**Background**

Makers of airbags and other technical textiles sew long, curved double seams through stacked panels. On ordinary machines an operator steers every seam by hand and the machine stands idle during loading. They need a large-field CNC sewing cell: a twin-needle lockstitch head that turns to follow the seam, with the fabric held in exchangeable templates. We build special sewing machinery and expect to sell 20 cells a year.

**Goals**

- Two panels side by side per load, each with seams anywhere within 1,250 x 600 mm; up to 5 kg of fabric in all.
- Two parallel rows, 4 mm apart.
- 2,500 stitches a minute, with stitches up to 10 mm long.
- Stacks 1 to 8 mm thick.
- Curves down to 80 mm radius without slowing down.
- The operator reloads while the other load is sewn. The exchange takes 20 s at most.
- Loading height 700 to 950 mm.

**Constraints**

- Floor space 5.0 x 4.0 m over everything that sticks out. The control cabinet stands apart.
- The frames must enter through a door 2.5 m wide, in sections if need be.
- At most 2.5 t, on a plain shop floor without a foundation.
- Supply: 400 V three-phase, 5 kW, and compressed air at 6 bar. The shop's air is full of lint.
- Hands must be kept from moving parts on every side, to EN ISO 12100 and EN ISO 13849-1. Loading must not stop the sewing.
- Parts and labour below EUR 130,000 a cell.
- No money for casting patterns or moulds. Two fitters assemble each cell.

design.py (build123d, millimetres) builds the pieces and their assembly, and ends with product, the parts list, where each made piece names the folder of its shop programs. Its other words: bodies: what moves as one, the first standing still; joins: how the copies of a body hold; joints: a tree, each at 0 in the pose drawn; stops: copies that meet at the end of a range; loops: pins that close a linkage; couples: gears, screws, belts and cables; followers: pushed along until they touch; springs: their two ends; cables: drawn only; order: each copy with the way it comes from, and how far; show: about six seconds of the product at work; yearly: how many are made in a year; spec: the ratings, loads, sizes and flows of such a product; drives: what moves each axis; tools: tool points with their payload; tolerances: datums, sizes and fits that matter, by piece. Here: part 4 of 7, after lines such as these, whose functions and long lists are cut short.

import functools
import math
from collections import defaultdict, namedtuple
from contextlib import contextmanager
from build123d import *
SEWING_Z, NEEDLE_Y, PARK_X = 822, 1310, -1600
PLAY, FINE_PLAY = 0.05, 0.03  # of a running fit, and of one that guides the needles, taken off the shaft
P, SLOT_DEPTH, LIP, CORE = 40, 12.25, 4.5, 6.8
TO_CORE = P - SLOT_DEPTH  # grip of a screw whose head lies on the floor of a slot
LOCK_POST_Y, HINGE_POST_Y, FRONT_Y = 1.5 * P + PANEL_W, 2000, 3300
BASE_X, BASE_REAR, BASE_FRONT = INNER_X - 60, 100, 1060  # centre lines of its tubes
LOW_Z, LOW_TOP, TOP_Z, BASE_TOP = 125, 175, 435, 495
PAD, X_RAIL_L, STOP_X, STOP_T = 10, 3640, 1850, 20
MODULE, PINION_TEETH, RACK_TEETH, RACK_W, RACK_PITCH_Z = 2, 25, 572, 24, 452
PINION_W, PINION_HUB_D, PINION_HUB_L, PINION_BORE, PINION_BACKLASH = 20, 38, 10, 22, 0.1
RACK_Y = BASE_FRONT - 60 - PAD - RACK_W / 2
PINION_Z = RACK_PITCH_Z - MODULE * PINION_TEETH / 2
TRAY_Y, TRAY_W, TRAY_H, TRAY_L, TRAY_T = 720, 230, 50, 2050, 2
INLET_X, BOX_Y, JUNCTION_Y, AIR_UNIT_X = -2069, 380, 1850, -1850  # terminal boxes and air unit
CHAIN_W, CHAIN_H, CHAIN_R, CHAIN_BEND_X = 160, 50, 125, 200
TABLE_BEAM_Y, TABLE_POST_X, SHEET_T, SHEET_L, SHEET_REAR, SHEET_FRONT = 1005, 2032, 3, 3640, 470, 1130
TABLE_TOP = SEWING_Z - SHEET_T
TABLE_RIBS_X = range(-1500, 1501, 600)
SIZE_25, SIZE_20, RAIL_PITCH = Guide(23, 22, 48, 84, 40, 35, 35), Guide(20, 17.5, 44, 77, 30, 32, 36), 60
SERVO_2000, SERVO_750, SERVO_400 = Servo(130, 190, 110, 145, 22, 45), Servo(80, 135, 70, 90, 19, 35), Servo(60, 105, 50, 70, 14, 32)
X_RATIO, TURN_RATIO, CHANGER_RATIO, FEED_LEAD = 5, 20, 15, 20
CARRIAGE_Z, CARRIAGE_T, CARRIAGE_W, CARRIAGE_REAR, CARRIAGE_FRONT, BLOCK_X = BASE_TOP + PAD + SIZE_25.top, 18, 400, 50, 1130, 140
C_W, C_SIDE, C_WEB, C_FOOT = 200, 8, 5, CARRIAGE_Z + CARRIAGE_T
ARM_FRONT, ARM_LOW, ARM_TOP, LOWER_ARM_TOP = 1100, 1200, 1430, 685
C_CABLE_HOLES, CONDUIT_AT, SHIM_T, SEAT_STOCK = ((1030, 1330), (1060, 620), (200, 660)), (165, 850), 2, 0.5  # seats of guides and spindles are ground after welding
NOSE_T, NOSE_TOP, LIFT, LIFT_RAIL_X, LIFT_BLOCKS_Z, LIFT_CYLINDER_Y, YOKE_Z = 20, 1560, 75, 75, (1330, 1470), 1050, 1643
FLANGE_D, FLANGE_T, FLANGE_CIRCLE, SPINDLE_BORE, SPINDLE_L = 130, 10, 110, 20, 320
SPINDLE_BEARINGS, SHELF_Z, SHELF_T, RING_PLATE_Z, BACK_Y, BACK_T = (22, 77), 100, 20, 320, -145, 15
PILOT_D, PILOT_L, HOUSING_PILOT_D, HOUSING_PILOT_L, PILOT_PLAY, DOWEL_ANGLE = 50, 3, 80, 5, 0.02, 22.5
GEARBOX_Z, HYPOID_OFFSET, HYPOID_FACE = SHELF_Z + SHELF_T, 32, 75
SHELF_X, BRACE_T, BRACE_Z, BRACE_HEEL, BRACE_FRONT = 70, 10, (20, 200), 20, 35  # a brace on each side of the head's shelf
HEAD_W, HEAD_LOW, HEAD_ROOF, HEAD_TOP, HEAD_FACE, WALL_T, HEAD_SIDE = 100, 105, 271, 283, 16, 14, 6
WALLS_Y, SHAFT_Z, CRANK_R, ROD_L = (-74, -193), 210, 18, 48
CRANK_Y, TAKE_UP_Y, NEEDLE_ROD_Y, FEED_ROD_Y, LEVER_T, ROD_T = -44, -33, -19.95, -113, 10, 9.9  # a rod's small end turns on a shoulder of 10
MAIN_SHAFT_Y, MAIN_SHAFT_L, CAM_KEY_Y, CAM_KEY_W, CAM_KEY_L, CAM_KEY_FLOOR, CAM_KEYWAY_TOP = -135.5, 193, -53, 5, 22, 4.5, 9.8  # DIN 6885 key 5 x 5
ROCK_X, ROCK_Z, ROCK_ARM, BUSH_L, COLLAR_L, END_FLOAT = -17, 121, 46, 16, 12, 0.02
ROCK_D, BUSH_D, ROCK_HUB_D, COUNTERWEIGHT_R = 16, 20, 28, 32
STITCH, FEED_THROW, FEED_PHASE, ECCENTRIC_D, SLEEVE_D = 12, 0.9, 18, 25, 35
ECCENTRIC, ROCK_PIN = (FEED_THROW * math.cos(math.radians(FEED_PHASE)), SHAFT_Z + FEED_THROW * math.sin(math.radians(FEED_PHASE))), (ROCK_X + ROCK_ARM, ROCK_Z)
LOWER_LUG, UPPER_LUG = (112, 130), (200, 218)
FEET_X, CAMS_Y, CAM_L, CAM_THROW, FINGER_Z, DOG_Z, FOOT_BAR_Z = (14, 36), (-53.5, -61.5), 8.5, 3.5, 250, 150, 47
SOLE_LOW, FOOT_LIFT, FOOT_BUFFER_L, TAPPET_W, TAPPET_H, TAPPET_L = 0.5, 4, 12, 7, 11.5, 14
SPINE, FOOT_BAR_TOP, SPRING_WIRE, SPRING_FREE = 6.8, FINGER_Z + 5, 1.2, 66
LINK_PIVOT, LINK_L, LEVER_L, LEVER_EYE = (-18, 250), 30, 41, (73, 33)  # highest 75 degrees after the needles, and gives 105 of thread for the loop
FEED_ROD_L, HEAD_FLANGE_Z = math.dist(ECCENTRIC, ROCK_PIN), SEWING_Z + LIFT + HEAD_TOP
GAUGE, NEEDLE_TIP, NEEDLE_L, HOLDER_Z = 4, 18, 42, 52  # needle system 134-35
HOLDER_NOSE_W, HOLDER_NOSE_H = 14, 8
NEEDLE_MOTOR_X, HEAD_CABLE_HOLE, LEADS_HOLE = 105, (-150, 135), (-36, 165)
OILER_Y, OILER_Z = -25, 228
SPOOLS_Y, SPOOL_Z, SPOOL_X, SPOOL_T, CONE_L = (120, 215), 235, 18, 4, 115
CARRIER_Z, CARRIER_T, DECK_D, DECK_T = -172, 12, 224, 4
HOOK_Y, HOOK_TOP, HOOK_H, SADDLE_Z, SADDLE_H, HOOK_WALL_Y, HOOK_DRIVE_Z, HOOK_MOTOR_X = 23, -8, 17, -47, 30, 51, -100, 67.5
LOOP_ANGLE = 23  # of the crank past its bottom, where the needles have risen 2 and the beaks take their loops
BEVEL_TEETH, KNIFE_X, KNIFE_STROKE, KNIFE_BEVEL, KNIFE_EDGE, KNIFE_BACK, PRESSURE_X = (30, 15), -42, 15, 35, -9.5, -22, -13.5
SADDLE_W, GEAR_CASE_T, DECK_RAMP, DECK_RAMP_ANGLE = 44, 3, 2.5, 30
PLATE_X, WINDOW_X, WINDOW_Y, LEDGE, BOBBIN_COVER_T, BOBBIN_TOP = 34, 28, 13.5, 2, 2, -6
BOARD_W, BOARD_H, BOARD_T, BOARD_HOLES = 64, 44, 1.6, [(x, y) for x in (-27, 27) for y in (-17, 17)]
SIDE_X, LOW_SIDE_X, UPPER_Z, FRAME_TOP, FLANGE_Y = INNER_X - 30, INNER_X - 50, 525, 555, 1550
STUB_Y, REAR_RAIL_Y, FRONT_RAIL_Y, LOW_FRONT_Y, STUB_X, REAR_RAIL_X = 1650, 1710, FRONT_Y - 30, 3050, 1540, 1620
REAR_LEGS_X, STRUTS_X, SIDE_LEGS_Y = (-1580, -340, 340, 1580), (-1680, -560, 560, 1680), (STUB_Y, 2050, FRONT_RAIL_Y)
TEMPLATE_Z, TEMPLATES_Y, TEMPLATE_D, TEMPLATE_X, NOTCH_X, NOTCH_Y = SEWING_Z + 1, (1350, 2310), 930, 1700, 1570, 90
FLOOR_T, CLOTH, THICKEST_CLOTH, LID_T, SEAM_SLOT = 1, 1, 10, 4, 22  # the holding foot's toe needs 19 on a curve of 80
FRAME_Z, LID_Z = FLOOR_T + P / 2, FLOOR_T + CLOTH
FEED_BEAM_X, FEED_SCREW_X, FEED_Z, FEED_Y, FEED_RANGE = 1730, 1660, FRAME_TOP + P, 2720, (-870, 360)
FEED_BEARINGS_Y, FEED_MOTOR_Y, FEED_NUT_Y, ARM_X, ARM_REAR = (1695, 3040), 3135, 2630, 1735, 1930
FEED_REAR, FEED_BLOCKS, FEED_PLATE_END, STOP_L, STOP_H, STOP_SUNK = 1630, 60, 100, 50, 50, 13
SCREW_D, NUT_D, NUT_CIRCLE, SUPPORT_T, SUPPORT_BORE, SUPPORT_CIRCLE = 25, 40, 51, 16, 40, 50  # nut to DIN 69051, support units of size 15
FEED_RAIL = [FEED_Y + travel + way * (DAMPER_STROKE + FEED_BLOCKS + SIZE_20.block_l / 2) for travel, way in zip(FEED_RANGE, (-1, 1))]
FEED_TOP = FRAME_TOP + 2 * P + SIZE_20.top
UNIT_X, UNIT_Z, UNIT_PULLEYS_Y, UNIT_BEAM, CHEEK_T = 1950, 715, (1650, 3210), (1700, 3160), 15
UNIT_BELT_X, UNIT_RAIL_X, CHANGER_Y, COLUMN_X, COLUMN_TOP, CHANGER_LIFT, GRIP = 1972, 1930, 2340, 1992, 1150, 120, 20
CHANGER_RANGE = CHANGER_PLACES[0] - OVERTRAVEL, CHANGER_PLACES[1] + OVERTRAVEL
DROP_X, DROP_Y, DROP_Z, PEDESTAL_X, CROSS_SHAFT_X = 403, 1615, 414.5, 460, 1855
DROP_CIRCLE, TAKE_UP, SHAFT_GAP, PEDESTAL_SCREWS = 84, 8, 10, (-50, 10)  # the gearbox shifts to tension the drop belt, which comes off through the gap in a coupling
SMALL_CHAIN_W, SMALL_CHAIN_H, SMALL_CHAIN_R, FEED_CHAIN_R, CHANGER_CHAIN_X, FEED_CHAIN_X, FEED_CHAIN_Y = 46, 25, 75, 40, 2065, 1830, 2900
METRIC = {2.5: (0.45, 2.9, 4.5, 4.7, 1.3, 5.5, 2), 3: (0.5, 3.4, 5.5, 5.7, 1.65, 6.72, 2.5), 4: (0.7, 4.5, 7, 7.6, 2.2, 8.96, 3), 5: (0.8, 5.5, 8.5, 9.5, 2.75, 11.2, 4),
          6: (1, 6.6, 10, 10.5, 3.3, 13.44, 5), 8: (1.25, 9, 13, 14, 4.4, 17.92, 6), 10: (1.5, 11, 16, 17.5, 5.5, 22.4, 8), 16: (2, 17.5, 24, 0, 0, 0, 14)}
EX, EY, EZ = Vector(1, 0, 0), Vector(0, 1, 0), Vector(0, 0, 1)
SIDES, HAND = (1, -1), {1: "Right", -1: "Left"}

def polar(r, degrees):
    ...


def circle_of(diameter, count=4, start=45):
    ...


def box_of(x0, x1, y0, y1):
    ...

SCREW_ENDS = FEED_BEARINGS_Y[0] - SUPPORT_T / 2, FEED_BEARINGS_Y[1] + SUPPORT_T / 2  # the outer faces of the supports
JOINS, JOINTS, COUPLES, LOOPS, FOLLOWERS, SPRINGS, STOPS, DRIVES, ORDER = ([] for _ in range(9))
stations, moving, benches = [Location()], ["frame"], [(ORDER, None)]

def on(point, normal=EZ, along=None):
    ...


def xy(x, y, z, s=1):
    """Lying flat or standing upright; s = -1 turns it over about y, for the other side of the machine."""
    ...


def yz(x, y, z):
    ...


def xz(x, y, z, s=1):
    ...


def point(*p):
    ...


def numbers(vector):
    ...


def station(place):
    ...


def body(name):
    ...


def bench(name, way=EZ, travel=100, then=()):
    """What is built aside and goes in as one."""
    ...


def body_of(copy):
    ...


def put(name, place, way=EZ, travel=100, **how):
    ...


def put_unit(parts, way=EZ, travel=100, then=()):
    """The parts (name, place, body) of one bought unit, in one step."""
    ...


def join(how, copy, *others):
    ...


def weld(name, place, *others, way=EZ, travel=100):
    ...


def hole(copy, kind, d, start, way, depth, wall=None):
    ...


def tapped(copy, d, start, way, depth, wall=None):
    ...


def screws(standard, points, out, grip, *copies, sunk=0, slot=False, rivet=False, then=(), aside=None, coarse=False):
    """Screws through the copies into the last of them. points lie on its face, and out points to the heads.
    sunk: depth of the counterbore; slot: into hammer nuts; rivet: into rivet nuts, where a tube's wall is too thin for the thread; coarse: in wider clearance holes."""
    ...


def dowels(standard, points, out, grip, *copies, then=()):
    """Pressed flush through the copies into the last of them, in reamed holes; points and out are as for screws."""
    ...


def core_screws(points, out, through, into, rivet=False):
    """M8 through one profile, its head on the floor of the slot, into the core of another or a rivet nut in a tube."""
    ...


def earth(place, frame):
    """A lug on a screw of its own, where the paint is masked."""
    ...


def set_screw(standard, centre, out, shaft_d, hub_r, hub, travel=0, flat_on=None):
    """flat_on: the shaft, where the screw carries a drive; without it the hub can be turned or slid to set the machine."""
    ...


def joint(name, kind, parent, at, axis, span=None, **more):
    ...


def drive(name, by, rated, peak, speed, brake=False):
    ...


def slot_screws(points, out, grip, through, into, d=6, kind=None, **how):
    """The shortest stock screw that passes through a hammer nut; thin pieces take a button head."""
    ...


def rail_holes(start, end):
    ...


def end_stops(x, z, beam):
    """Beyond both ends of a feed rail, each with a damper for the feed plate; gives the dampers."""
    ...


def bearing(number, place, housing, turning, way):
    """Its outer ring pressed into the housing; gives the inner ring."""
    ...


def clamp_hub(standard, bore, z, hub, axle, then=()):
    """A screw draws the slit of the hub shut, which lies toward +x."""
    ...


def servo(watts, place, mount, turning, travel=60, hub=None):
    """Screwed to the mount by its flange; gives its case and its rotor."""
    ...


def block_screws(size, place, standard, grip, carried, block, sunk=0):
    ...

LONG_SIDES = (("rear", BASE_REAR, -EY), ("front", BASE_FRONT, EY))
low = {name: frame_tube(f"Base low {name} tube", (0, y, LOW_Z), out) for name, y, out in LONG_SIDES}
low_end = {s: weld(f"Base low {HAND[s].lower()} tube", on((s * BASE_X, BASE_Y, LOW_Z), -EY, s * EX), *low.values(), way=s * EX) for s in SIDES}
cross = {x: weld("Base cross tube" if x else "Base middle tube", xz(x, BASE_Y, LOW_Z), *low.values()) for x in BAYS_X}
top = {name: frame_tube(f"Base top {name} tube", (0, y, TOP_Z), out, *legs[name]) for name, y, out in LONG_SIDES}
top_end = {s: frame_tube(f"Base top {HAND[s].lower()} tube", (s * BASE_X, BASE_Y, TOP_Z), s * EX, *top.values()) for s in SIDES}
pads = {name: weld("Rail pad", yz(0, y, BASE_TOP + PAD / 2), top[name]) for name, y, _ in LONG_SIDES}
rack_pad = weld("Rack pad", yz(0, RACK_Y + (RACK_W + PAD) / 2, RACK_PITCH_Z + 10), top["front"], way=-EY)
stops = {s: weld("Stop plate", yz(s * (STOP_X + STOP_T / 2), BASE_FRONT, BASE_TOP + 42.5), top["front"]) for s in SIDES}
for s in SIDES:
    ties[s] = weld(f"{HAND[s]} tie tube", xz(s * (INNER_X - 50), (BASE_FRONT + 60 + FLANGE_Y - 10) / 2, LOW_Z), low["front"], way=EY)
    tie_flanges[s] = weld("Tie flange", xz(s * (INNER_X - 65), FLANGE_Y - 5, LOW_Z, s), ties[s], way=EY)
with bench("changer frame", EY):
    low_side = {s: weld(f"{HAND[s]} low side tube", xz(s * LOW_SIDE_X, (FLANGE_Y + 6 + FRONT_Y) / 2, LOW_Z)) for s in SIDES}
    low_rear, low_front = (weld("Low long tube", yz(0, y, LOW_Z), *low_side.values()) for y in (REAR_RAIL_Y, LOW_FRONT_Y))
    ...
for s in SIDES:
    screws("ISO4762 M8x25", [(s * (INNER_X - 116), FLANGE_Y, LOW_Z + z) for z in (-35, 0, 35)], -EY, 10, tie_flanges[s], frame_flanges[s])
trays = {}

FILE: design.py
for s in SIDES:
    trays[s] = put("Cable tray", yz(s * TRAY_L / 2, TRAY_Y, LOW_TOP))
    for x, under in ((s * 20, cross[0]), (s * (TRAY_L - 20), low_end[s])):
        screws("ISO7380 M4x8", [(x, TRAY_Y + y, LOW_TOP) for y in (-97, 97)], EZ, TRAY_T, trays[s], under)
EARTHS = []
for place, under, lug_x in ((xy(INLET_X, BOX_Y, LOW_TOP), low_end[-1], 0), (on((-LOW_SIDE_X, JUNCTION_Y, LOW_TOP), EZ, -EX), low_side[-1], -25)):
    with station(place):
        screws("ISO7380 M5x12", [(0, y, 0) for y in (-143, 143)], EZ, 4, put("Connector box", Pos(), EZ, 20), under)
    EARTHS.append(place * Pos(lug_x, -195, 0))
    earth(EARTHS[-1], under)
screws("ISO7380 M5x12", [(AIR_UNIT_X + x, BASE_REAR, LOW_TOP) for x in (-68, 68)], EZ, 4, put("Air unit", xy(AIR_UNIT_X, BASE_REAR, LOW_TOP), -EY), low["rear"])
rack = put("Rack", xz(0, RACK_Y, RACK_PITCH_Z), -EY)
screws("ISO4762 M6x25", [(x, RACK_Y + RACK_W / 2, RACK_PITCH_Z + 12) for x in range(-1750, 1751, 350)], -EY, 17, rack, rack_pad, sunk=7)
x_blocks = []
for name, y, _ in LONG_SIDES:
    with bench(f"{name} guide"):
        x_rail = put("X rail", yz(0, y, BASE_TOP + PAD))
        with body("x"):
            x_blocks += [(put("Block 25", place, -EX, 500), place) for place in (yz(PARK_X + s * BLOCK_X, y, BASE_TOP + PAD) for s in SIDES)]
    holes_x = rail_holes(-X_RAIL_L / 2, X_RAIL_L / 2)
    covered = [x for x in holes_x if abs(abs(x - PARK_X) - BLOCK_X) < SIZE_25.block_l / 2 + 6]
    for places, aside in (([x for x in holes_x if x not in covered], None), (covered, {block: [130, 0, 0] for block, _ in x_blocks[-2:]})):
        screws("ISO4762 M6x20", [(x, y, BASE_TOP + PAD) for x in places], EZ, 12, x_rail, pads[name], sunk=10, aside=aside)
for s in SIDES:
    put("Buffer", on((s * STOP_X, BASE_FRONT, CARRIAGE_Z + 10), -s * EX), -s * EX, 12)
    tapped(stops[s], 8, Vector(s * STOP_X, BASE_FRONT, CARRIAGE_Z + 10), s * EX, 12)

# Sewing unit
joint("x", "slide", "frame", (PARK_X, BASE_FRONT, CARRIAGE_Z), EX, (-25, 3225))
with station(Pos(PARK_X, 0, 0)), body("x"):
    with bench("C-frame"):
        carriage = put("Carriage plate", xy(0, 0, CARRIAGE_Z + CARRIAGE_T / 2))
        c_far = weld("C-frame side", yz(-(C_W - C_SIDE) / 2, 0, 0), carriage)
        webs = [weld(name, yz(0, 0, 0), c_far, way=EX, travel=200) for name in ("C-frame back", "C-frame throat")]
        c_near = weld("C-frame side", yz((C_W - C_SIDE) / 2, 0, 0), carriage, *webs, way=EX)
        upper_nose = weld("Upper nose plate", xz(0, ARM_FRONT + NOSE_T / 2, 0), c_far, c_near, way=EY)
        lower_nose = weld("Lower nose plate", xz(0, CARRIAGE_FRONT + (NOSE_T - SHIM_T) / 2, 0), c_far, c_near, carriage, way=EY)
        cylinder_pad = weld("Cylinder pad", xy(0, LIFT_CYLINDER_Y, ARM_TOP + 6.5), webs[0])
for block, place in x_blocks:
    block_screws(SIZE_25, place, "ISO4762 M6x25", CARRIAGE_T, carriage, block)
with station(Pos(PARK_X, 0, 0)), body("x"):
    earth(on((70, 500, CARRIAGE_Z), -EZ, -EX), carriage)
    for s, side in ((1, c_near), (-1, c_far)):
        for y, z in C_CABLE_HOLES:
            join("press", put("Cable bush 40", on((s * C_W / 2, y, z), s * EX), s * EX, 12), side)
    with bench("X drive", -EY, 30, [EX * 520, EZ * 400]), station(on((0, RACK_Y - 38, PINION_Z), EY, EX)):
        drive_bracket = put("Drive bracket", on((0, 0, 7.5), -EZ, EX))
        motor_face = on((-100, 0, -50), EX, -EY)
        in_mesh = Rot(0, 0, -90 + PARK_X / (math.pi * MODULE) * -360 / PINION_TEETH)
        x_gearbox, x_input, x_output = put_unit([("X gearbox", Pos(), None), ("X gearbox input", motor_face, "x rotor"), ("X gearbox output", in_mesh, "pinion")], -EZ)
        screws("ISO4762 M6x25", circle_of(100), EZ, 15, drive_bracket, x_gearbox)
        with body("pinion"), station(in_mesh):
            pinion = put("Pinion", Pos(0, 0, 28))
            set_screw("ISO4026 M6x6", (0, 0, 23), -EX, PINION_BORE, PINION_HUB_D / 2, pinion)
        x_servo = servo(2000, motor_face, x_gearbox, "x rotor", hub=x_input)
        joint("pinion", "hinge", "x", (0, 0, 0), EZ)
        joint("x rotor", "hinge", "x", (-100, 0, -50), EX)
    screws("ISO4762 M8x30", [(x, RACK_Y - 30.5, CARRIAGE_Z) for x in (-145, -120, 120, 145)], EZ, CARRIAGE_T, carriage, drive_bracket)
    driver_h = CARRIAGE_Z - LOW_TOP - TRAY_T - 2 * CHAIN_R - CHAIN_H
    chain_driver = put("Chain driver", xy(150, TRAY_Y, CARRIAGE_Z - driver_h / 2), EX, 120, then=[EZ * 300])
    screws("ISO4762 M8x30", [(150, TRAY_Y + y, CARRIAGE_Z) for y in (-50, 50)], EZ, CARRIAGE_T, carriage, chain_driver)
COUPLES += [{"follows": "pinion", "drive": "x", "ratio": -360 / (math.pi * MODULE * PINION_TEETH), "between": [pinion, rack]},
            {"follows": "x rotor", "drive": "pinion", "ratio": X_RATIO, "between": [x_input, x_output], "unit": True}]
drive("x", x_servo, 1200, 3600, 560)
main_chain = put("Main chain", xz(CHAIN_BEND_X, TRAY_Y, LOW_TOP + TRAY_T + CHAIN_H / 2 + CHAIN_R), EX, 120, then=[EZ * 600])
screws("ISO4762 M4x16", [(-20, TRAY_Y + y, LOW_TOP) for y in (-35, 35)], EZ, TRAY_T + 6, main_chain, trays[-1], cross[0], then=[EZ * 60, EY * -200])

# Support table, through the throat of the C-frame
table_posts = {}
for s in SIDES:
    with bench(f"{HAND[s]} table post"), station(on((s * TABLE_POST_X, TABLE_BEAM_Y, BASE_TOP), EZ, s * EX)):
        post_foot = put("Table post foot", xy(0, 0, 5))
        table_posts[s] = weld("Table post", xy(0, 0, 3 + (TABLE_TOP - BASE_TOP) / 2), post_foot)
        weld("Table post cap", xy(0, 0, TABLE_TOP - BASE_TOP - 2), table_posts[s])
    for y, under in ((-80, top_end[s]), (80, top["front"])):
        screws("ISO4017 M8x30", [(s * (TABLE_POST_X + x), TABLE_BEAM_Y + y, BASE_TOP) for x in (-34, -10, 14)], EZ, 10, post_foot, under, rivet=True)
with bench("table beam", EZ, 125):
    table_beam = put("Table beam", on((0, TABLE_BEAM_Y, TABLE_TOP - 60), EX, EZ))
    cheeks = {(s, way): weld("Beam cheek", xz(s * (TABLE_POST_X - 88), TABLE_BEAM_Y + way * 45, TABLE_TOP - 54, s), table_beam, way=way * EY) for s in SIDES for way in SIDES}
    for x in TABLE_RIBS_X:
        weld("Table rib", yz(x, TABLE_BEAM_Y - 40, TABLE_TOP), table_beam, way=-EY)
for (s, way), beam_cheek in cheeks.items():
    screws("ISO4017 M8x30", [(s * (TABLE_POST_X + x), TABLE_BEAM_Y + way * 40, TABLE_TOP - z) for x, z in ((30, 24), (-36, 82))], way * EY, 10, beam_cheek, table_posts[s], rivet=True)
support_sheet = put("Support sheet", yz(0, 0, TABLE_TOP))
screws("ISO10642 M4x12", [(x, TABLE_BEAM_Y + (20 if k % 2 else -20), TABLE_TOP) for k, x in enumerate(range(-1750, 1751, 500))], EZ, SHEET_T, support_sheet, table_beam, coarse=True)


def spindle_stack(back_name):
    """Back plate, shelf and slip ring plate, in the stack's own frame."""
    back = put(back_name, xz(0, BACK_Y - BACK_T / 2, 0))
    carried = []
    for name, z in (("Spindle shelf", SHELF_Z + SHELF_T / 2), ("Slip ring plate", RING_PLATE_Z + 7.5)):
        carried.append(put(name, xy(0, 0, z), EY))
        screws("ISO4762 M6x25", [(x, BACK_Y, z) for x in (-42, 0, 42)], -EY, 8, back, carried[-1], sunk=7)
    dowels("ISO2338 6x30", [(x, BACK_Y, SHELF_Z + SHELF_T / 2) for x in (-21, 21)], -EY, BACK_T, back, carried[0])
    return back, *carried


def spindle_drive(name, shelf, ring_plate, flip):
    """Gearbox, spindle and slip ring; gives the spindle. flip turns the gearbox about, so that both motors point to +x."""
    rotor, fixed = f"{name} rotor", moving[-1]
    with bench(f"{name} gearbox", EY, 200), station(Pos(0, 0, GEARBOX_Z) * Rot(0, 0, 180 * flip)):
        face = on((HYPOID_FACE, HYPOID_OFFSET, 52), -EX, -EY)
        case, drive_in, drive_out = put_unit([("Turn gearbox", Pos(), None), ("Turn gearbox input", face, rotor), ("Turn gearbox output", Pos(), name)])
        motor = servo(750, face, case, rotor, hub=drive_in)
        joint(rotor, "hinge", fixed, (HYPOID_FACE, HYPOID_OFFSET, 52), EX)
    with bench(f"{name} spindle", -EZ, SPINDLE_L - 20, [EY * 300]):
        housing = put("Spindle housing", Pos())
        rings = [bearing(6008, Pos(0, 0, z), housing, name, way) for z, way in zip(SPINDLE_BEARINGS, (-EZ, EZ))]
        with body(name):
            spindle = join("press", put("Spindle", Pos(), -EZ, SPINDLE_L), *rings)
            put("Lock nut", Pos(0, 0, SPINDLE_BEARINGS[1] + 15), EZ, 240)
    for p in circle_of(FLANGE_CIRCLE, start=0):
        hole(spindle, "clearance", 12, Vector(p), EZ, FLANGE_T)  # access to the housing's screws
    screws("ISO4762 M6x45", [(*p, GEARBOX_Z) for p in circle_of(FLANGE_CIRCLE, start=0)], -EZ, SHELF_T + 10, housing, shelf, case, then=[EZ * -95, EY * 250])
    join("clamp", drive_out, spindle)  # by its shrink disc
    ring, ring_rotor = put_unit([("Slip ring", Pos(0, 0, RING_PLATE_Z + 15), None), ("Slip ring rotor", Pos(0, 0, RING_PLATE_Z + 15), name)], EZ, 42, [EX * 300 * (1 - 2 * flip)])
    screws("ISO4762 M5x25", [(*p, RING_PLATE_Z + 15) for p in circle_of(FLANGE_CIRCLE)], -EZ, 15, ring_plate, ring)
    set_screw("ISO4026 M5x5", (0, 0, RING_PLATE_Z - 12), EY, 30, 23, ring_rotor)
    COUPLES.append({"follows": rotor, "drive": name, "ratio": TURN_RATIO, "between": [drive_in, drive_out], "unit": True})
    drive(name, motor, 40, 120, 600)
    return spindle


def flange_screws(z, out, spindle, carried):
    """The pilot centres what the spindle carries, and a dowel clocks it."""
    x, y = polar(FLANGE_CIRCLE / 2, DOWEL_ANGLE)
    dowels("ISO2338 6x20", [(out.Z * x, y, z)], out, FLANGE_T, spindle, carried, then=[EY * 150])
    for s in SIDES:
        screws("ISO4762 M6x20", [(x, y, z) for x, y in circle_of(FLANGE_CIRCLE) if x * s > 0], out, FLANGE_T, spindle, carried, then=[s * EX * 150])


def belt_stage(belt_name, names, bores, y, z, span, out, shafts, fixed):
    """Two pulleys with their hubs inward, on shafts at x = 0 and x = span. The motor shifts in its holes to tension the belt."""
    wheels, bodies = [], [body_of(axle) for axle in shafts]
    for name, bore, x, axle in zip(names, bores, (0, span), shafts):
        with body(body_of(axle)):
            wheels.append(put(name, on((x, y, z), -out, EX), out, 40))
        set_screw("ISO4026 M4x6", Vector(x, y, z) - out * 12.5, EZ, bore, bore / 2 + 7, wheels[-1], flat_on=axle)
    with body(fixed):
        loop = put(belt_name, xz(0, y, z), in_place="wound")  # a closed belt that slides on with its pulleys
    COUPLES.append({"follows": bodies[1], "drive": bodies[0], "between": wheels[::-1], "belt": loop})


def board(place, mount):
    with station(place):
        for x, y in BOARD_HOLES:
            put("Board spacer", Pos(x, y, 0), EZ, 10)
        put("Solenoid board", Pos(0, 0, 5), EZ, 10)
        screws("ISO4762 M3x12", BOARD_HOLES, EZ, 6.6, mount)


def lying(a, b, y):
    """A link across the main shaft, from a toward b; both are x and z."""
    return on((a[0], y, a[1]), -EY, (b[0] - a[0], 0, b[1] - a[1]))


def thread_guide(at, into):
    tapped(into, 3, at, EX, 3)
    put("Thread guide", on(at, -EX, EZ), -EX, 6)


def pivot_pin(at, y, out, into, depth=9.5):
    tapped(into, 5, Vector(at[0], y, at[1]), -out, depth)
    with body(body_of(into)):
        return put("Link pin", on((at[0], y, at[1]), out), out, 21)


def oiler(at, out, into, wall):
    tapped(into, 6, Vector(at), -out, wall)
    put("Oiler", on(at, out, EZ), out, 8)


# Head lift
joint("head lift", "slide", "x", (PARK_X, NEEDLE_Y + BACK_Y, LIFT_BLOCKS_Z[0]), EZ, (-LIFT, 0))
with station(Pos(PARK_X, 0, 0)), body("x"):
    lift_blocks, seat_y = [], ARM_FRONT + NOSE_T
    for s in SIDES:
        lift_rail = put("Lift rail", xy(s * LIFT_RAIL_X, seat_y, (ARM_LOW + NOSE_TOP) / 2), EY)
        screws("ISO4762 M5x16", [(s * LIFT_RAIL_X, seat_y, z) for z in rail_holes(ARM_LOW + 5, NOSE_TOP - 5)], EY, 9, lift_rail, upper_nose, sunk=8.5)
        with body("head lift"):
            lift_blocks += [(put("Block 20", place, EZ, 300), place) for place in (xy(s * LIFT_RAIL_X, seat_y, z) for z in LIFT_BLOCKS_Z)]
    cylinder_z = ARM_TOP + 16.5
    lift_cylinder = put_unit([("Lift cylinder", xy(0, LIFT_CYLINDER_Y, cylinder_z), None), ("Lift piston", xy(0, LIFT_CYLINDER_Y, cylinder_z), "head lift")])
    screws("ISO4762 M6x20", [(x, LIFT_CYLINDER_Y + y, cylinder_z) for x, y in box_of(-23.25, 23.25, -23.25, 23.25)], EZ, 10, lift_cylinder[0], cylinder_pad, sunk=110)
    drive("head lift", lift_cylinder, 1100, 1180, 150, brake=True)  # a cylinder's brake is its pilot check valve
    valves = put("Valve block", yz(C_W / 2, 200, 730), EX)
    screws("ISO4762 M5x16", [(C_W / 2, 200 + y, 730) for y in (-62, 62)], EX, 8, valves, c_near)

    hook_stack, head_stack = on((0, NEEDLE_Y, SEWING_Z + CARRIER_Z), -EZ, -EX), Pos(0, NEEDLE_Y, HEAD_FLANGE_Z)
    with station(hook_stack):
        shim = put("Hook shim", xz(0, BACK_Y - BACK_T - SHIM_T / 2, 67), EY)
        with bench("hook bracket", EY):
            hook_back, *hook_plates = spindle_stack("Hook back plate")
        screws("ISO4762 M8x30", [(x, BACK_Y - BACK_T - SHIM_T, z) for x in (-84, 84) for z in (35, 85)], EY, BACK_T + SHIM_T, hook_back, shim, lower_nose)
        # Back plate and nose plate are reamed together, once a gauge on the head's spindle shows the hook's in line within 0.02. The dowels pass clear through the shim
        hook_dowels = [Vector(x, BACK_Y - BACK_T - SHIM_T, 60) for x in (-84, 84)]
        dowels("ISO2338 6x30", hook_dowels, EY, BACK_T + SHIM_T, hook_back, lower_nose)
        for p in hook_dowels:
            hole(shim, "clearance", METRIC[6][1], p, EY, SHIM_T)
        hook_spindle = spindle_drive("hook turn", *hook_plates, 1)
    with body("head lift"):
        with bench("lift slide", EY), station(head_stack):
            lift_slide, *head_plates = spindle_stack("Lift slide")
            for s in SIDES:
                brace_x = s * (SHELF_X + BRACE_T / 2)
                brace = put("Shelf brace", yz(brace_x, 0, 0), s * EX, 40)
                screws("ISO4762 M6x20", [(s * SHELF_X, y, SHELF_Z + SHELF_T / 2) for y in (-115, -50, 15)], s * EX, BRACE_T, brace, head_plates[0])
                screws("ISO4762 M5x20", [(brace_x, BACK_Y, z) for z in (35, 85, 135, 185)], -EY, 9, lift_slide, brace, sunk=6)
        for block, place in lift_blocks:
            block_screws(SIZE_20, place, "ISO4762 M5x20", BACK_T, lift_slide, block)
        yoke = put("Lift yoke", xy(0, 0, YOKE_Z + 7.5))
        screws("ISO4762 M6x35", [(x, NEEDLE_Y + BACK_Y - BACK_T / 2, YOKE_Z) for x in (-45, 0, 45)], EZ, 15, yoke, lift_slide)
        screws("ISO4762 M10x30", [(0, LIFT_CYLINDER_Y, YOKE_Z)], EZ, 15, yoke, lift_cylinder[1])
        with station(head_stack):
            head_spindle = spindle_drive("head turn", *head_plates, 0)
joint("head turn", "hinge", "head lift", (PARK_X, NEEDLE_Y, HEAD_FLANGE_Z + 60), EZ, (-180, 180))
joint("hook turn", "hinge", "x", (PARK_X, NEEDLE_Y, SEWING_Z + CARRIER_Z - 60), EZ, (-180, 180))

# Hook carrier
with station(Pos(PARK_X, NEEDLE_Y, SEWING_Z)), body("hook turn"):
    carrier_top = CARRIER_Z + CARRIER_T
    with bench("hook carrier", EZ, 30, [EY * 300]):
        saddle = put("Hook saddle", xy(0, 0, SADDLE_Z))
        trimmer_z = SADDLE_Z + SADDLE_H / 2
        with bench("trimmer"):
            trimmer_shelf = put("Trimmer shelf", xy(0, 0, trimmer_z + 3))
            place = on((KNIFE_X - 8, 0, trimmer_z + 14), EX, EZ)
            solenoid = put_unit([("Trimmer solenoid", place, None), ("Trimmer plunger", place, "trimmer")])
            screws("ISO4762 M3x12", [(x, y, trimmer_z + 6) for x, y in ((KNIFE_X - 58, 12), (KNIFE_X - 20, -12))], -EZ, 6, trimmer_shelf, solenoid[0])
            tapped(trimmer_shelf, 5, Vector(PRESSURE_X, 0, trimmer_z + 6), -EZ, 6)
            put_unit([(name, xy(PRESSURE_X, 0, -DECK_T - 3), None) for name in ("Pressure screw", "Pressure ball")], EZ, 10)
        screws("ISO10642 M4x12", [(-16, y, trimmer_z) for y in (-11, 11)], EZ, 6, trimmer_shelf, saddle)
        joint("trimmer", "slide", "hook turn", (KNIFE_X, 0, trimmer_z + 14), EX, (0, KNIFE_STROKE))
        drive("trimmer", solenoid, 15, 30, 600)
        pinions = {}
        for s in SIDES:
            hook_name, y = f"{'front' if s > 0 else 'rear'} hook", s * HOOK_Y
            # A tube through the open lower seat backs the upper inner ring while the hook is pressed in. The lower bearing follows, pushed by both rings, with the hook's rim and the saddle on the anvil
            upper_ring = bearing(688, Pos(0, y, trimmer_z - 5), saddle, hook_name, EZ)
            hook, *_ = put_unit([("Hook", Pos(0, y, 0) * Rot(0, 0, -90 * s - 2 * LOOP_ANGLE), hook_name), *[(name, Pos(0, y, 0) * Rot(0, 0, 90 * s), None) for name in ("Bobbin case", "Bobbin")]])
            join("press", hook, upper_ring, bearing(688, Pos(0, y, trimmer_z - SADDLE_H), saddle, hook_name, -EZ))
            with body(hook_name):
                pinions[hook_name] = put("Bevel pinion", Pos(0, y, HOOK_DRIVE_Z) * Rot(0, 0, -90), -EZ, 30)
            for out in (EX + EY, EX - EY):  # each hook is timed here
                set_screw("ISO4026 M3x4", (0, y, HOOK_DRIVE_Z + 21), out.normalized(), 8, 7.5, pinions[hook_name])
            joint(hook_name, "hinge", "hook turn", (0, y, SADDLE_Z), EZ)
        with body("trimmer"):
            knife = put("Moving knife", xy(0, 0, -DECK_T - 2.5))
        screws("ISO7380 M3x6", [(KNIFE_X, y, -DECK_T - 3) for y in (-4, 4)], EZ, 1, knife, solenoid[1])
        with bench("hook drive shaft", -EZ, 40), body("hook drive"):
            hook_shaft = put("Hook drive shaft", xz(0, 16, HOOK_DRIVE_Z))
            for (hook_name, bevel), y in zip(pinions.items(), (HOOK_Y, -HOOK_Y)):
                wheel = put("Bevel wheel", on((0, y, HOOK_DRIVE_Z), -EY, EZ) * Rot(0, 0, 180 / BEVEL_TEETH[0]), -EY)
                set_screw("ISO4026 M4x6", (0, y - 15, HOOK_DRIVE_Z), -EZ, 10, 11, wheel, flat_on=hook_shaft)
                COUPLES.append({"follows": hook_name, "drive": "hook drive", "ratio": BEVEL_TEETH[0] / BEVEL_TEETH[1], "between": [bevel, wheel]})
        gear_case = put("Gear case", xz(0, 0, HOOK_DRIVE_Z), -EZ, 80)
        for s in SIDES:
            screws("ISO7380 M3x10", [(s * SADDLE_W / 2, y, SADDLE_Z - 8) for y in (-32, 32)], s * EX, GEAR_CASE_T, gear_case, saddle)
        hook_walls = {}
        for s, name in ((1, "Hook motor wall"), (-1, "Hook wall")):
            hook_walls[s] = put(name, xz(0, s * HOOK_WALL_Y, 0), s * EY, 50)
            screws("ISO4762 M5x20", [(x, s * (HOOK_WALL_Y - 6), SADDLE_Z) for x in (-15, 15)], s * EY, 12, hook_walls[s], saddle)
            join("press", hook_shaft, bearing(6000, on((0, s * (HOOK_WALL_Y + 6), HOOK_DRIVE_Z), -s * EY), hook_walls[s], "hook drive", s * EY))
            oiler((0, s * (HOOK_WALL_Y + 6), SADDLE_Z), s * EY, hook_walls[s], 12)
            hole(saddle, "clearance", 3, Vector(0, s * (HOOK_WALL_Y - 6), SADDLE_Z), -s * EY, HOOK_WALL_Y - 6 - HOOK_Y - 4)  # oil way to the hook's shaft
        joint("hook drive", "hinge", "hook turn", (0, 0, HOOK_DRIVE_Z), EY)
        hook_servo = servo(400, on((HOOK_MOTOR_X, HOOK_WALL_Y - 6, HOOK_DRIVE_Z), EY, -EX), hook_walls[1], "hook rotor")
        joint("hook rotor", "hinge", "hook turn", (HOOK_MOTOR_X, 0, HOOK_DRIVE_Z), EY)
        belt_stage("Hook belt", ("Pulley 28 bore 10", "Pulley 28 bore 14"), (10, 14), HOOK_WALL_Y + 24, HOOK_DRIVE_Z, HOOK_MOTOR_X, EY, (hook_shaft, hook_servo[1]), "hook turn")
        drive("hook drive", hook_servo, 1.3, 3.8, 16800)
        carrier = put("Carrier plate", xy(0, 0, CARRIER_Z + CARRIER_T / 2), -EZ)
        for s in SIDES:
            screws("ISO4762 M5x16", [(x, s * HOOK_WALL_Y, carrier_top) for x in (-15, 15)], -EZ, 6, carrier, hook_walls[s], sunk=6)
            dowels("ISO2338 6x20", [(0, s * HOOK_WALL_Y, carrier_top)], -EZ, CARRIER_T, carrier, hook_walls[s])
        board(on((-53, 0, carrier_top), EZ, EY), carrier)
    flange_screws(CARRIER_Z, -EZ, hook_spindle, carrier)
    with bench("needle plate", EZ, 20, [EY * 300]):
        needle_plate = put("Needle plate", xy(0, 0, -DECK_T / 2))
        counter_knife = put("Counter knife", xy(0, 0, -DECK_T - 1), -EZ)
        screws("ISO10642 M3x6", [(-17.5, y, -DECK_T) for y in (-4, 4)], -EZ, 2, counter_knife, needle_plate)
    deck = put("Deck", xy(0, 0, -DECK_T / 2), EZ, 20, then=[EY * 300])
    for s in SIDES:
        screws("ISO10642 M4x12", [(x, s * HOOK_WALL_Y, -DECK_T) for x in (-20, 20)], EZ, DECK_T, needle_plate, hook_walls[s])
        screws("ISO10642 M4x12", [(x, s * HOOK_WALL_Y, -DECK_T) for x in (-39.5, 39.5)], EZ, DECK_T, deck, hook_walls[s])
        join("rests", put("Bobbin cover", on((0, 0, -BOBBIN_COVER_T / 2), EZ, s * EX), EZ, 10, then=[EY * 300]), needle_plate)

# Head, with its crank at the top of the stroke. All that turns runs in sealed ball bearings; wicks from the oiler wet the guides and pins that slide or rock.
# Each thread runs from its cone through the screw's eye, a tensioner, the take-up and two guides to its needle.
CRANK_PIN, WRIST = (0, SHAFT_Z + CRANK_R), (0, SHAFT_Z + CRANK_R - ROD_L)
reach = math.dist(CRANK_PIN, LINK_PIVOT)
swing = math.atan2(LINK_PIVOT[1] - CRANK_PIN[1], LINK_PIVOT[0]) + math.acos((LEVER_L**2 + reach**2 - LINK_L**2) / (2 * LEVER_L * reach))
KNEE = LEVER_L * math.cos(swing), CRANK_PIN[1] + LEVER_L * math.sin(swing)
spot = lambda p, y: Vector(p[0], y, p[1])
with station(Pos(PARK_X, NEEDLE_Y, SEWING_Z + LIFT)), body("head turn"):
    joint("needle drive", "hinge", "head turn", (0, WALLS_Y[0], SHAFT_Z), -EY)
    joint("needle rotor", "hinge", "head turn", (NEEDLE_MOTOR_X, WALLS_Y[1], SHAFT_Z), -EY)
    joint("rocker", "hinge", "head turn", (ROCK_X, WALLS_Y[0], ROCK_Z), EY)
    joint("feed rod", "hinge", "needle drive", spot(ECCENTRIC, FEED_ROD_Y), EY)
    joint("needle rod", "hinge", "needle drive", spot(CRANK_PIN, NEEDLE_ROD_Y), EY)
    joint("take-up", "hinge", "needle drive", spot(CRANK_PIN, TAKE_UP_Y), EY)
    link_y, lever_face, rod_face = TAKE_UP_Y + LEVER_T, TAKE_UP_Y + LEVER_T / 2, NEEDLE_ROD_Y + ROD_T / 2
    joint("take-up link", "hinge", "head turn", spot(LINK_PIVOT, link_y), EY)
    joint("needle bar", "slide", "rocker", (0, 0, WRIST[1]), EZ)
    LOOPS += [{"between": pair, "at": numbers(point(p)), "axis": [0, 1, 0]} for pair, p in (
        (["feed rod", "rocker"], spot(ROCK_PIN, FEED_ROD_Y)), (["needle rod", "needle bar"], spot(WRIST, NEEDLE_ROD_Y)), (["take-up link", "take-up"], spot(KNEE, link_y)))]
    with bench("head", -EZ, 5, [EY * 400]):
        front_wall = put("Head front wall", xz(0, WALLS_Y[0], 0))
        wall_face = WALLS_Y[0] + WALL_T / 2
        link_post = put("Link post", on(spot(LINK_PIVOT, wall_face), EY), EY)
        screws("ISO4762 M5x20", [spot(LINK_PIVOT, wall_face)], -EY, WALL_T, front_wall, link_post)
        front_ring = bearing(6002, on((0, wall_face, SHAFT_Z), -EY), front_wall, "needle drive", EY)
        join("press", put("Bush", xz(ROCK_X, WALLS_Y[0], ROCK_Z), EY), front_wall)
        join("press", put("Cable bush 12", on(spot(LEADS_HOLE, wall_face - WALL_T), -EY), -EY, 18), front_wall)
        with body("needle drive"):
            main_shaft = join("press", put("Main shaft", xz(0, MAIN_SHAFT_Y, SHAFT_Z), -EY, 60), front_ring)
            join("press", put("Key", on((CAM_KEY_FLOOR, CAM_KEY_Y, SHAFT_Z), EX, EY), EX, 10), main_shaft)
            rollers = {}
            for k, up in ((1, -1), (0, 1)):
                roller = ("feeding roller", "holding roller")[k]
                with bench(roller, EY, 40), station(on((0, CAMS_Y[k] + up * (CAM_L / 2 + 0.25), SHAFT_Z + up * CAM_THROW), -up * EY, EX)):
                    cam = join("press", put("Foot cam", Pos()), main_shaft)
                    hole(cam, "keyway", CAM_KEY_W, Vector(0, -CAM_THROW, CAM_L / 2), EX, CAM_KEYWAY_TOP)
                    rollers[k], inner = put_unit([("Bearing 6806 outer ring", Pos(0, 0, 1), roller), ("Bearing 6806 inner ring", Pos(0, 0, 1), None)], EZ, 20)
                    join("press", inner, cam)
                    joint(roller, "hinge", "needle drive", (0, 0, 4.5), EZ)
            with bench("crank", EY, 30):
                crank = put("Crank", xz(0, CRANK_Y, SHAFT_Z))
                hole(crank, "keyway", CAM_KEY_W, Vector(0, CRANK_Y, SHAFT_Z), EX, CAM_KEYWAY_TOP)
                crank_pin = join("press", put("Crank pin", on(spot(CRANK_PIN, CRANK_Y - LEVER_T / 2), EY), EY, 20), crank)
            hole(crank, "counterbore", METRIC[5][1], Vector(0, CRANK_Y, SHAFT_Z - COUNTERWEIGHT_R), EZ, COUNTERWEIGHT_R - 24)
            set_screw("ISO4026 M5x5", (0, CRANK_Y, SHAFT_Z), -EZ, 15, 24, crank, COUNTERWEIGHT_R, flat_on=main_shaft)
            with station(xz(0, FEED_ROD_Y - 5, SHAFT_Z) * Rot(0, 0, FEED_PHASE - 90)):
                eccentric = put("Feed eccentric", Pos(0, 0, -14), EZ, 150)
                set_screw("ISO4026 M4x6", (0, 0, -23), EY, 15, (ECCENTRIC_D + FEED_THROW) / 2, eccentric)
                sleeve = put("Eccentric sleeve", Pos(0, FEED_THROW / 2, -9), EZ, 150)
                set_screw("ISO4026 M4x6", (0, FEED_THROW / 2, -13), EY, ECCENTRIC_D - PLAY, (SLEEVE_D + FEED_THROW) / 2, sleeve)

        def rod(name, turning, big_end, small_end, y, number, face, journal, travel=30):
            """Its ball bearing is pressed in from the face, and goes onto the journal with it."""
            out = EY if face > y else -EY
            with bench(turning, out, travel), body(turning):
                copy = put(name, lying(big_end, small_end, y))
                join("press", bearing(number, on(spot(big_end, face), -out), copy, "needle drive", out), journal)
            return copy

        take_up = rod("Take-up lever", "take-up", CRANK_PIN, KNEE, TAKE_UP_Y, 6800, lever_face, crank_pin)
        with body("take-up link"):
            put("Take-up link", lying(LINK_PIVOT, KNEE, link_y), EY, 30)
        pivot_pin(LINK_PIVOT, lever_face, EY, link_post)
        pivot_pin(KNEE, lever_face, EY, take_up)
        with bench("needle rod and clamp", EY, 30):
            rod("Needle rod", "needle rod", CRANK_PIN, WRIST, NEEDLE_ROD_Y, 608, rod_face, crank_pin)
            with body("needle bar"):
                bar_clamp = put("Bar clamp", xy(0, 0, WRIST[1]), EY, 40)
            pivot_pin(WRIST, NEEDLE_ROD_Y + LEVER_T / 2, -EY, bar_clamp, 12)

        def foot_bar(k, name, parent):
            """Sprung down."""
            x, lift = FEET_X[k], FOOT_LIFT * (1 - k)
            with body(parent):
                buffer = put("Foot buffer", xy(x, 0, DOG_Z - 4 - lift - FOOT_BUFFER_L), EY, 30)
            with body(name):
                dog = put("Spring dog", xy(x, 0, DOG_Z), EY, 30)
                spring = put("Foot spring", xy(x, 0, DOG_Z + 4), EY, 30)
                put("Foot bar", xy(x, 0, (FOOT_BAR_Z + FOOT_BAR_TOP) / 2), EZ, 180)
                set_screw("ISO4026 M4x6", (x, 0, DOG_Z), EY, 6 - PLAY, 9, dog)
                sole = put(("Feeding foot", "Holding foot")[k], xz(x, 0, SOLE_LOW + lift), -EZ, 20)
                set_screw("ISO4026 M3x4", (x, 0, FOOT_BAR_Z + 6), EX, 6 - PLAY, 6, sole)
            joint(name, "slide", parent, (x, 0, DOG_Z), EZ, (-lift, THICKEST_CLOTH - lift))
            STOPS.append({"joint": name, "at": -lift, "between": [dog, buffer]})
            SPRINGS.append({"copy": spring, "from": [name, numbers(point(x, 0, DOG_Z + 4))], "to": [parent, numbers(point(x, 0, UPPER_LUG[0]))]})

        def foot_finger(k, name):
            """The outer ring of its cam's bearing rolls under its hardened tappet."""
            z = FINGER_Z - FOOT_LIFT * k
            with body(name), bench(f"{name} finger", EZ, 30):
                finger_copy = put(("Feeding finger", "Holding finger")[k], xy(FEET_X[k], 0, z))
                tappet = put("Tappet", yz(0, CAMS_Y[k], z - 4 - TAPPET_H / 2), -EZ, 20)
                screws("ISO4762 M3x12", [(x, CAMS_Y[k], z - 4) for x in (-3.5, 3.5)], EZ, 8, finger_copy, tappet)
            set_screw("ISO4026 M4x6", (FEET_X[k], 0, z), EY, 6 - PLAY, 9, finger_copy)
            FOLLOWERS.append({"joint": name, "between": [tappet, rollers[k]], "toward": -1})

        def collar(s):
            """The two embrace the front bush. With them the needles are set midway between the beaks, and kept there."""
            return put("Shaft collar", on((ROCK_X, WALLS_Y[0] + s * (BUSH_L + END_FLOAT) / 2, ROCK_Z), s * EY, EX), -EY, 150)

        with bench("rocking frame", EY, 220):
            with body("rocker"):
                rocking_frame = put("Rocking frame", xz(0, 0, 0))
                rock_shaft = put("Rock shaft", xz(ROCK_X, -96, ROCK_Z), -EY, 30)
                for y in (-5, 3):
                    set_screw("ISO4026 M5x5", (ROCK_X, y, ROCK_Z), -EX, ROCK_D - FINE_PLAY, ROCK_HUB_D / 2, rocking_frame, flat_on=rock_shaft)
                collars = {1: collar(1)}
            foot_bar(0, "feeding foot", "rocker")
        with body("needle bar"):
            needle_bar = put("Needle bar", xy(0, 0, (258 + HOLDER_Z + 12) / 2), EZ, 220)
            set_screw("ISO4026 M5x5", (0, 0, WRIST[1]), EY, 8 - FINE_PLAY, 9, bar_clamp, flat_on=needle_bar)
            holder = put("Needle holder", xy(0, 0, HOLDER_Z), -EZ, 15, then=[-EX * 100])
            set_screw("ISO4026 M4x6", (0, 0, HOLDER_Z + 18), EY, 8 - FINE_PLAY, 9, holder, flat_on=needle_bar)
            for s in SIDES:
                put("Needle", xy(0, s * GAUGE / 2, NEEDLE_TIP), -EZ, 9, then=[-EX * 100])
                set_screw("ISO4026 M3x4", (0, s * GAUGE / 2, HOLDER_Z + 4), s * EY, 2, (HOLDER_NOSE_W - GAUGE) / 2, holder)
            thread_guide(Vector(-5.5, 0, HOLDER_Z + 10), holder)
        foot_finger(0, "feeding foot")
        with body("rocker"):
            collars[-1] = collar(-1)
            rock_lever = put("Rock lever", lying((ROCK_X, ROCK_Z), ROCK_PIN, FEED_ROD_Y + LEVER_T), -EY, 120)
        for s in SIDES:
            set_screw("ISO4026 M6x6", (ROCK_X, WALLS_Y[0] + s * (BUSH_L + END_FLOAT + COLLAR_L) / 2, ROCK_Z), -EX, ROCK_D - FINE_PLAY, ROCK_HUB_D / 2, collars[s], flat_on=rock_shaft)
        set_screw("ISO4026 M5x5", (ROCK_X, FEED_ROD_Y + LEVER_T, ROCK_Z), -EX, ROCK_D - FINE_PLAY, ROCK_HUB_D / 2, rock_lever, flat_on=rock_shaft)
        set_screw("ISO4026 M5x5", (ROCK_X, FEED_ROD_Y + LEVER_T, ROCK_Z), -EZ, ROCK_D - FINE_PLAY, ROCK_HUB_D / 2, rock_lever)
        rod("Feed rod", "feed rod", ECCENTRIC, ROCK_PIN, FEED_ROD_Y, 6807, FEED_ROD_Y - ROD_T / 2, sleeve, 150)
        pivot_pin(ROCK_PIN, FEED_ROD_Y + LEVER_T / 2, -EY, rock_lever)
        rear_wall = put("Head rear wall", xz(0, WALLS_Y[1], 0), -EY, 60)
        rear_face = WALLS_Y[1] - WALL_T / 2
        join("press", main_shaft, bearing(6002, on((0, rear_face, SHAFT_Z), EY), rear_wall, "needle drive", -EY))
        join("press", put("Bush", xz(ROCK_X, WALLS_Y[1], ROCK_Z), -EY, 30), rear_wall)
        head_sides = {}
        with bench("foot side", EX, 80):
            head_sides[1] = put("Head foot side", yz((HEAD_W + HEAD_SIDE) / 2, 0, 0))
            join("press", put("Cable bush 22", yz(HEAD_W / 2 + HEAD_SIDE, *HEAD_CABLE_HOLE), EX, 10), head_sides[1])
            foot_guide = put("Foot guide", xz(0, 0, 0), -EX)
            screws("ISO7380 M4x12", [(HEAD_W / 2, 0, z) for z in (140, 190)], EX, HEAD_SIDE, head_sides[1], foot_guide)
            foot_bar(1, "holding foot", "head turn")
        foot_finger(1, "holding foot")
        with bench("thread side", -EX, 80):
            head_sides[-1] = put("Head thread side", yz(-(HEAD_W + HEAD_SIDE) / 2, 0, 0))
            board(on((-HEAD_W / 2, -148, 235), EX, EY), head_sides[-1])
            thread_guide(Vector(-HEAD_W / 2 - HEAD_SIDE, -12, HEAD_LOW + 4), head_sides[-1])
            for y in (-4, -48):
                tapped(head_sides[-1], 5, Vector(-HEAD_W / 2 - HEAD_SIDE, y, 165), EX, HEAD_SIDE)
                put("Tensioner", on((-HEAD_W / 2 - HEAD_SIDE, y, 165), -EX), -EX, 10)
        for s, walls in ((1, (front_wall,)), (-1, (front_wall, rear_wall))):
            for wall, y in zip(walls, WALLS_Y):
                screws("ISO4762 M5x16", [(s * HEAD_W / 2, y, z) for z in (130, 190, 228)], s * EX, HEAD_SIDE, head_sides[s], wall)
        top_plate = put("Head top plate", xy(0, 0, (HEAD_ROOF + HEAD_TOP) / 2))
        for wall, y in zip((front_wall, rear_wall), WALLS_Y):
            screws("ISO4762 M5x16", [(x, y, HEAD_ROOF) for x in (-32, 32)], EZ, 6, top_plate, wall, sunk=6)
        dowels("ISO2338 6x20", [(x, WALLS_Y[0], HEAD_ROOF) for x in (-20, 20)], EZ, HEAD_TOP - HEAD_ROOF, top_plate, front_wall)
        needle_servo = servo(750, on((NEEDLE_MOTOR_X, WALLS_Y[1] + WALL_T / 2, SHAFT_Z), -EY, -EX), rear_wall, "needle rotor")
        belt_stage("Needle belt", ("Pulley 28 bore 15", "Pulley 28 bore 19"), (15, 19), rear_face - 18, SHAFT_Z, NEEDLE_MOTOR_X, -EY, (main_shaft, needle_servo[1]), "head turn")
        oiler((HEAD_W / 2 + HEAD_SIDE, OILER_Y, OILER_Z), EX, head_sides[1], HEAD_SIDE)
        drive("needle drive", needle_servo, 2.4, 7.2, 16800)
        cover = put("Needle belt cover", xz(0, rear_face, SHAFT_Z), -EY, 50)
        screws("ISO7380 M4x12", [(NEEDLE_MOTOR_X / 2 - 8, rear_face, SHAFT_Z + z) for z in (-41.5, 41.5)], -EY, 5, cover, rear_wall)
    flange_screws(HEAD_TOP, EZ, head_spindle, top_plate)
    head_floor = put("Head floor", xy(0, 0, HEAD_LOW - 1), -EZ, 20)
    for wall, y in zip((front_wall, rear_wall), WALLS_Y):
        screws("ISO7380 M4x8", [(x, y, HEAD_LOW) for x in (-40, 30)], -EZ, 2, head_floor, wall)
    with bench("face plate", EY):
        face_plate = put("Head face plate", xz(0, HEAD_FACE + 2, 0))
        spool_bracket = put("Spool bracket", xy(0, 0, SPOOL_Z - 25), EY)
        screws("ISO7380 M4x8", [(-4, HEAD_FACE + 4, SPOOL_Z + z) for z in (-55, -25, 5)], EY, SPOOL_T, spool_bracket, face_plate)
        for y in SPOOLS_Y:
            spool_pin = put("Spool pin", yz(SPOOL_X - CONE_L / 2, y, SPOOL_Z), -EX)
            screws("ISO7380 M6x16", [(SPOOL_X, y, SPOOL_Z)], EX, SPOOL_T, spool_bracket, spool_pin)
            put("Thread cone", on((SPOOL_X, y, SPOOL_Z), -EX), -EX, 130)
            tapped(spool_pin, 6, Vector(SPOOL_X - CONE_L, y, SPOOL_Z), EX, 10)
            put("Cone screw", on((SPOOL_X - CONE_L, y, SPOOL_Z), -EX, EY), -EX, 12)
    for s in SIDES:
        screws("ISO7380 M3x10", [(s * (HEAD_W + HEAD_SIDE) / 2, HEAD_FACE, z) for z in (120, 255)], EY, 4, face_plate, head_sides[s])


# Template feed: a slide on each side; the template joins the two, and the controller gears their motors together
joint("feed", "slide", "frame", (FEED_BEAM_X, FEED_Y, FEED_TOP - 20), EY, FEED_RANGE, after={"x": -PARK_X})
feed_arms, feed_servos = {}, {}
for s in SIDES:
    hand, beam_face = HAND[s].lower(), s * (FEED_BEAM_X - P / 2)
    turning, screw_x = f"{hand} screw", s * FEED_SCREW_X
    with bench(f"{hand} feed unit", EZ, 3, [EY * 120, EZ * 500]):
        feed_beam = put(f"{HAND[s]} feed beam", xz(s * FEED_BEAM_X, (FRONT_Y + FEED_REAR) / 2, FEED_Z))
        with bench(f"{hand} ball screw", -s * EX):
            ball_screw, ball_nut = put_unit([("Ball screw", on((screw_x, 0, FEED_Z), EY, EZ), turning), ("Ball nut", on((screw_x, FEED_NUT_Y + 10, FEED_Z), -EY, EZ), "feed")])
            with body("feed"):
                nut_bracket = put("Nut bracket", on((screw_x, FEED_NUT_Y, FEED_Z), -EY, EX), -EY, 1000)
            screws("ISO4762 M6x20", [(screw_x + dx, FEED_NUT_Y + 10, FEED_Z + dz) for dx, dz in circle_of(NUT_CIRCLE)], EY, 10, ball_nut, nut_bracket)
            supports = []
            for name, y, face, out, sunk in zip(("Floating bearing", "Fixed bearing"), FEED_BEARINGS_Y, SCREW_ENDS, (-EY, EY), (0, 6)):
                with bench(f"{hand} {name.lower()}", out):
                    supports.append(put("Screw support", on((screw_x, y, FEED_Z), -out, s * EX)))
                    with station(on((screw_x, face, FEED_Z), out, EX)):
                        unit, ring = put_unit([(name, Pos(), None), (f"{name} ring", Pos(), turning)], EZ, 30)
                        screws("ISO4762 M5x20", circle_of(SUPPORT_CIRCLE), EZ, 9, unit, supports[-1], sunk=sunk)
                join("press", ring, ball_screw)
            with body(turning):
                put("Screw lock nut", on((screw_x, SCREW_ENDS[1] + 16, FEED_Z), EY), EY, 40)
                coupling_at = on((screw_x, FEED_MOTOR_Y - 36, FEED_Z), EY, -EX)
                feed_coupling = put("Feed coupling", coupling_at, EY, 30)
            supports.append(put("Feed motor plate", on((screw_x, FEED_MOTOR_Y - 8, FEED_Z), -EY, s * EX), EY))
            feed_servos[s] = servo(750, on((screw_x, FEED_MOTOR_Y, FEED_Z), -EY, EX), supports[-1], turning)
            with station(coupling_at):
                clamp_hub("ISO4762 M4x16", 12, -15, feed_coupling, ball_screw)
                clamp_hub("ISO4762 M4x16", SERVO_750.shaft, 15, feed_coupling, feed_servos[s][1])
        for support, y in zip(supports, (*FEED_BEARINGS_Y, FEED_MOTOR_Y - 8)):
            core_screws([(beam_face, y, FEED_Z + dz) for dz in (-20, 20)], s * EX, feed_beam, support)
        feed_rail = put("Feed rail", xz(s * FEED_BEAM_X, sum(FEED_RAIL) / 2, FEED_Z + P))
        slot_screws([(s * FEED_BEAM_X, y, FEED_Z + P) for y in rail_holes(*FEED_RAIL)], EZ, 8, feed_rail, feed_beam, d=5, sunk=9.5)
        with body("feed"):
            feed_blocks = [(put("Block 20", place, EY, 700), place) for place in (xz(s * FEED_BEAM_X, FEED_Y + dy, FEED_Z + P) for dy in (-FEED_BLOCKS, FEED_BLOCKS))]
        feed_dampers = end_stops(s * FEED_BEAM_X, FEED_Z + P, feed_beam)
    for y, under in ((STUB_Y + 2, stub[s]), (FRONT_RAIL_Y, front_rail)):
        screws("ISO4762 M8x90", [(s * FEED_BEAM_X, y, FRAME_TOP)], EZ, P + TO_CORE, feed_beam, under, sunk=SLOT_DEPTH, rivet=True)
    with bench(f"{hand} feed chain", EY, 120, [EZ * 500]):
        chain_tray = put("Chain tray", xz(s * FEED_CHAIN_X, (FRONT_Y + FEED_REAR) / 2, FRAME_TOP))
        feed_chain = put("Feed chain", yz(s * FEED_CHAIN_X, FEED_CHAIN_Y, FRAME_TOP + 1.5 + SMALL_CHAIN_H / 2 + FEED_CHAIN_R))
        screws("ISO7380 M4x8", [(s * FEED_CHAIN_X + dx, FEED_CHAIN_Y - 545, FRAME_TOP + 1.5) for dx in (-11, 11)], -EZ, 1.5, chain_tray, feed_chain)
    for y, under in ((STUB_Y, stub[s]), (FRONT_RAIL_Y + 10, front_rail)):
        screws("ISO7380 M4x8", [(s * FEED_CHAIN_X, y, FRAME_TOP)], EZ, 1.5, chain_tray, under)
    with body("feed"):
        with bench(f"{hand} feed slide"):
            feed_plate = put("Feed plate", xy(0, FEED_Y, FEED_TOP + 6, s))
            riser = put("Feed riser", yz(s * (ARM_X + P / 2 + 7.5), FEED_Y, 0))
            screws("ISO10642 M6x25", [(s * (ARM_X + P / 2 + 7.5), FEED_Y + dy, FEED_TOP + 12) for dy in (-80, 0, 80)], -EZ, 12, feed_plate, riser)
        for block, place in feed_blocks:
            block_screws(SIZE_20, place, "ISO4762 M5x16", 11, feed_plate, block, sunk=1)
        screws("ISO4762 M6x25", [(screw_x + dx, FEED_NUT_Y, FEED_TOP) for dx in (-20, 20)], EZ, 12, feed_plate, nut_bracket)
        STOPS.extend({"joint": "feed", "at": travel, "between": [feed_plate, damper]} for travel, damper in zip(FEED_RANGE, feed_dampers))
        arm_z = TEMPLATE_Z + FRAME_Z
        with bench(f"{hand} feed arm", -s * EX, 30):
            feed_arms[s] = put("Feed arm", xz(s * ARM_X, (FEED_Y + 100 + ARM_REAR) / 2, arm_z))
        slot_screws([(s * (ARM_X + P / 2), FEED_Y + dy, arm_z) for dy in (-230, -80, 75)], s * EX, 15, riser, feed_arms[s])
    joint(turning, "hinge", "frame", (screw_x, FEED_BEARINGS_Y[1], FEED_Z), EY)
    COUPLES.append({"follows": turning, "drive": "feed", "ratio": -360 / FEED_LEAD, "between": [ball_screw, ball_nut], "unit": True})
    drive("feed", feed_servos[s], 680, 2030, 560)

# Changer: two belt units on one cross shaft.
# It lifts the loaded template. The feed pushes the sewn one forward under it in three strokes, taking new holes each time,
# until the index pins catch it; then the changer carries the loaded one to the rear and sets it down between the feed arms.
REAR_PULLEY_Y, FRONT_PULLEY_Y = UNIT_PULLEYS_Y
VALVES_X, VALVES_Z = COLUMN_X + P / 2, 900
joint("changer", "slide", "frame", (UNIT_RAIL_X, CHANGER_Y, UNIT_Z + P + 10), EY, CHANGER_RANGE)
joint("cross shaft", "hinge", "frame", (PEDESTAL_X, REAR_PULLEY_Y, UNIT_Z), EX)
joint("left changer", "slide", "frame", (-UNIT_RAIL_X, CHANGER_Y, UNIT_Z + P + 10), EY)
with bench("cross shaft", -EY, 60, [EZ * 900]):
    with body("cross shaft"):
        cross_shaft = put("Cross shaft", yz(0, REAR_PULLEY_Y, UNIT_Z))
        drop_upper = put("Drop pulley", on((DROP_X, REAR_PULLEY_Y, UNIT_Z), -EX, EY), EX, 1500)
        join("clamp", drop_upper, cross_shaft)
    place = yz(PEDESTAL_X, REAR_PULLEY_Y, UNIT_Z)
    pedestal, pedestal_ring = put_unit([("Pedestal", place, None), ("Pedestal ring", place, "cross shaft")], EX, 1450)
    set_screw("ISO4026 M6x6", (PEDESTAL_X + 21, REAR_PULLEY_Y, UNIT_Z), -EY, 25, 17, pedestal_ring)
    pedestal_plate = put("Pedestal plate", yz(PEDESTAL_X, REAR_PULLEY_Y, UNIT_Z - 81.5), -EZ)
    screws("ISO4762 M10x30", [(PEDESTAL_X, REAR_PULLEY_Y + y, UNIT_Z - 36.5) for y in (-52.5, 52.5)], EZ, 13.5, pedestal, pedestal_plate)
screws("ISO4762 M8x30", [(PEDESTAL_X - 10, REAR_PULLEY_Y + y, UNIT_Z - 100) for y in PEDESTAL_SCREWS], EX, 20, pedestal_plate, pedestal_bracket)
with station(on((REAR_LEGS_X[2] + 30, DROP_Y, DROP_Z), EX, EZ)):
    with bench("changer drive", -EZ, 70):
        motor_face = Pos(0, 0, -100)
        drop_gearbox, drop_in, drop_out = put_unit([("Changer gearbox", Pos(), None), ("Changer gearbox input", motor_face, "changer rotor"), ("Changer gearbox output", Pos(), "changer gear")])
        changer_servo = servo(750, motor_face, drop_gearbox, "changer rotor", hub=drop_in)
    screws("ISO4762 M6x25", circle_of(DROP_CIRCLE), EZ, 12, drop_plate, drop_gearbox)
    for name in ("changer gear", "changer rotor"):
        joint(name, "hinge", "frame", (0, 0, -50), EZ)
with body("changer gear"):
    drop_lower = put("Drop pulley", on((DROP_X, DROP_Y, DROP_Z), EX, -EY), EX, 50)

join("clamp", drop_lower, drop_out)
drop_belt = put("Drop belt", on((DROP_X, DROP_Y, DROP_Z), EX, (0, REAR_PULLEY_Y - DROP_Y, UNIT_Z - DROP_Z)), in_place="threaded")  # a closed belt, hung over the cross shaft before that is coupled
COUPLES += [{"follows": "changer gear", "drive": "cross shaft", "between": [drop_lower, drop_upper], "belt": drop_belt},
            {"follows": "changer rotor", "drive": "changer gear", "ratio": CHANGER_RATIO, "between": [drop_in, drop_out], "unit": True}]
drive("changer", changer_servo, 500, 750, 800)  # the drive limits its torque to what the drop belt bears
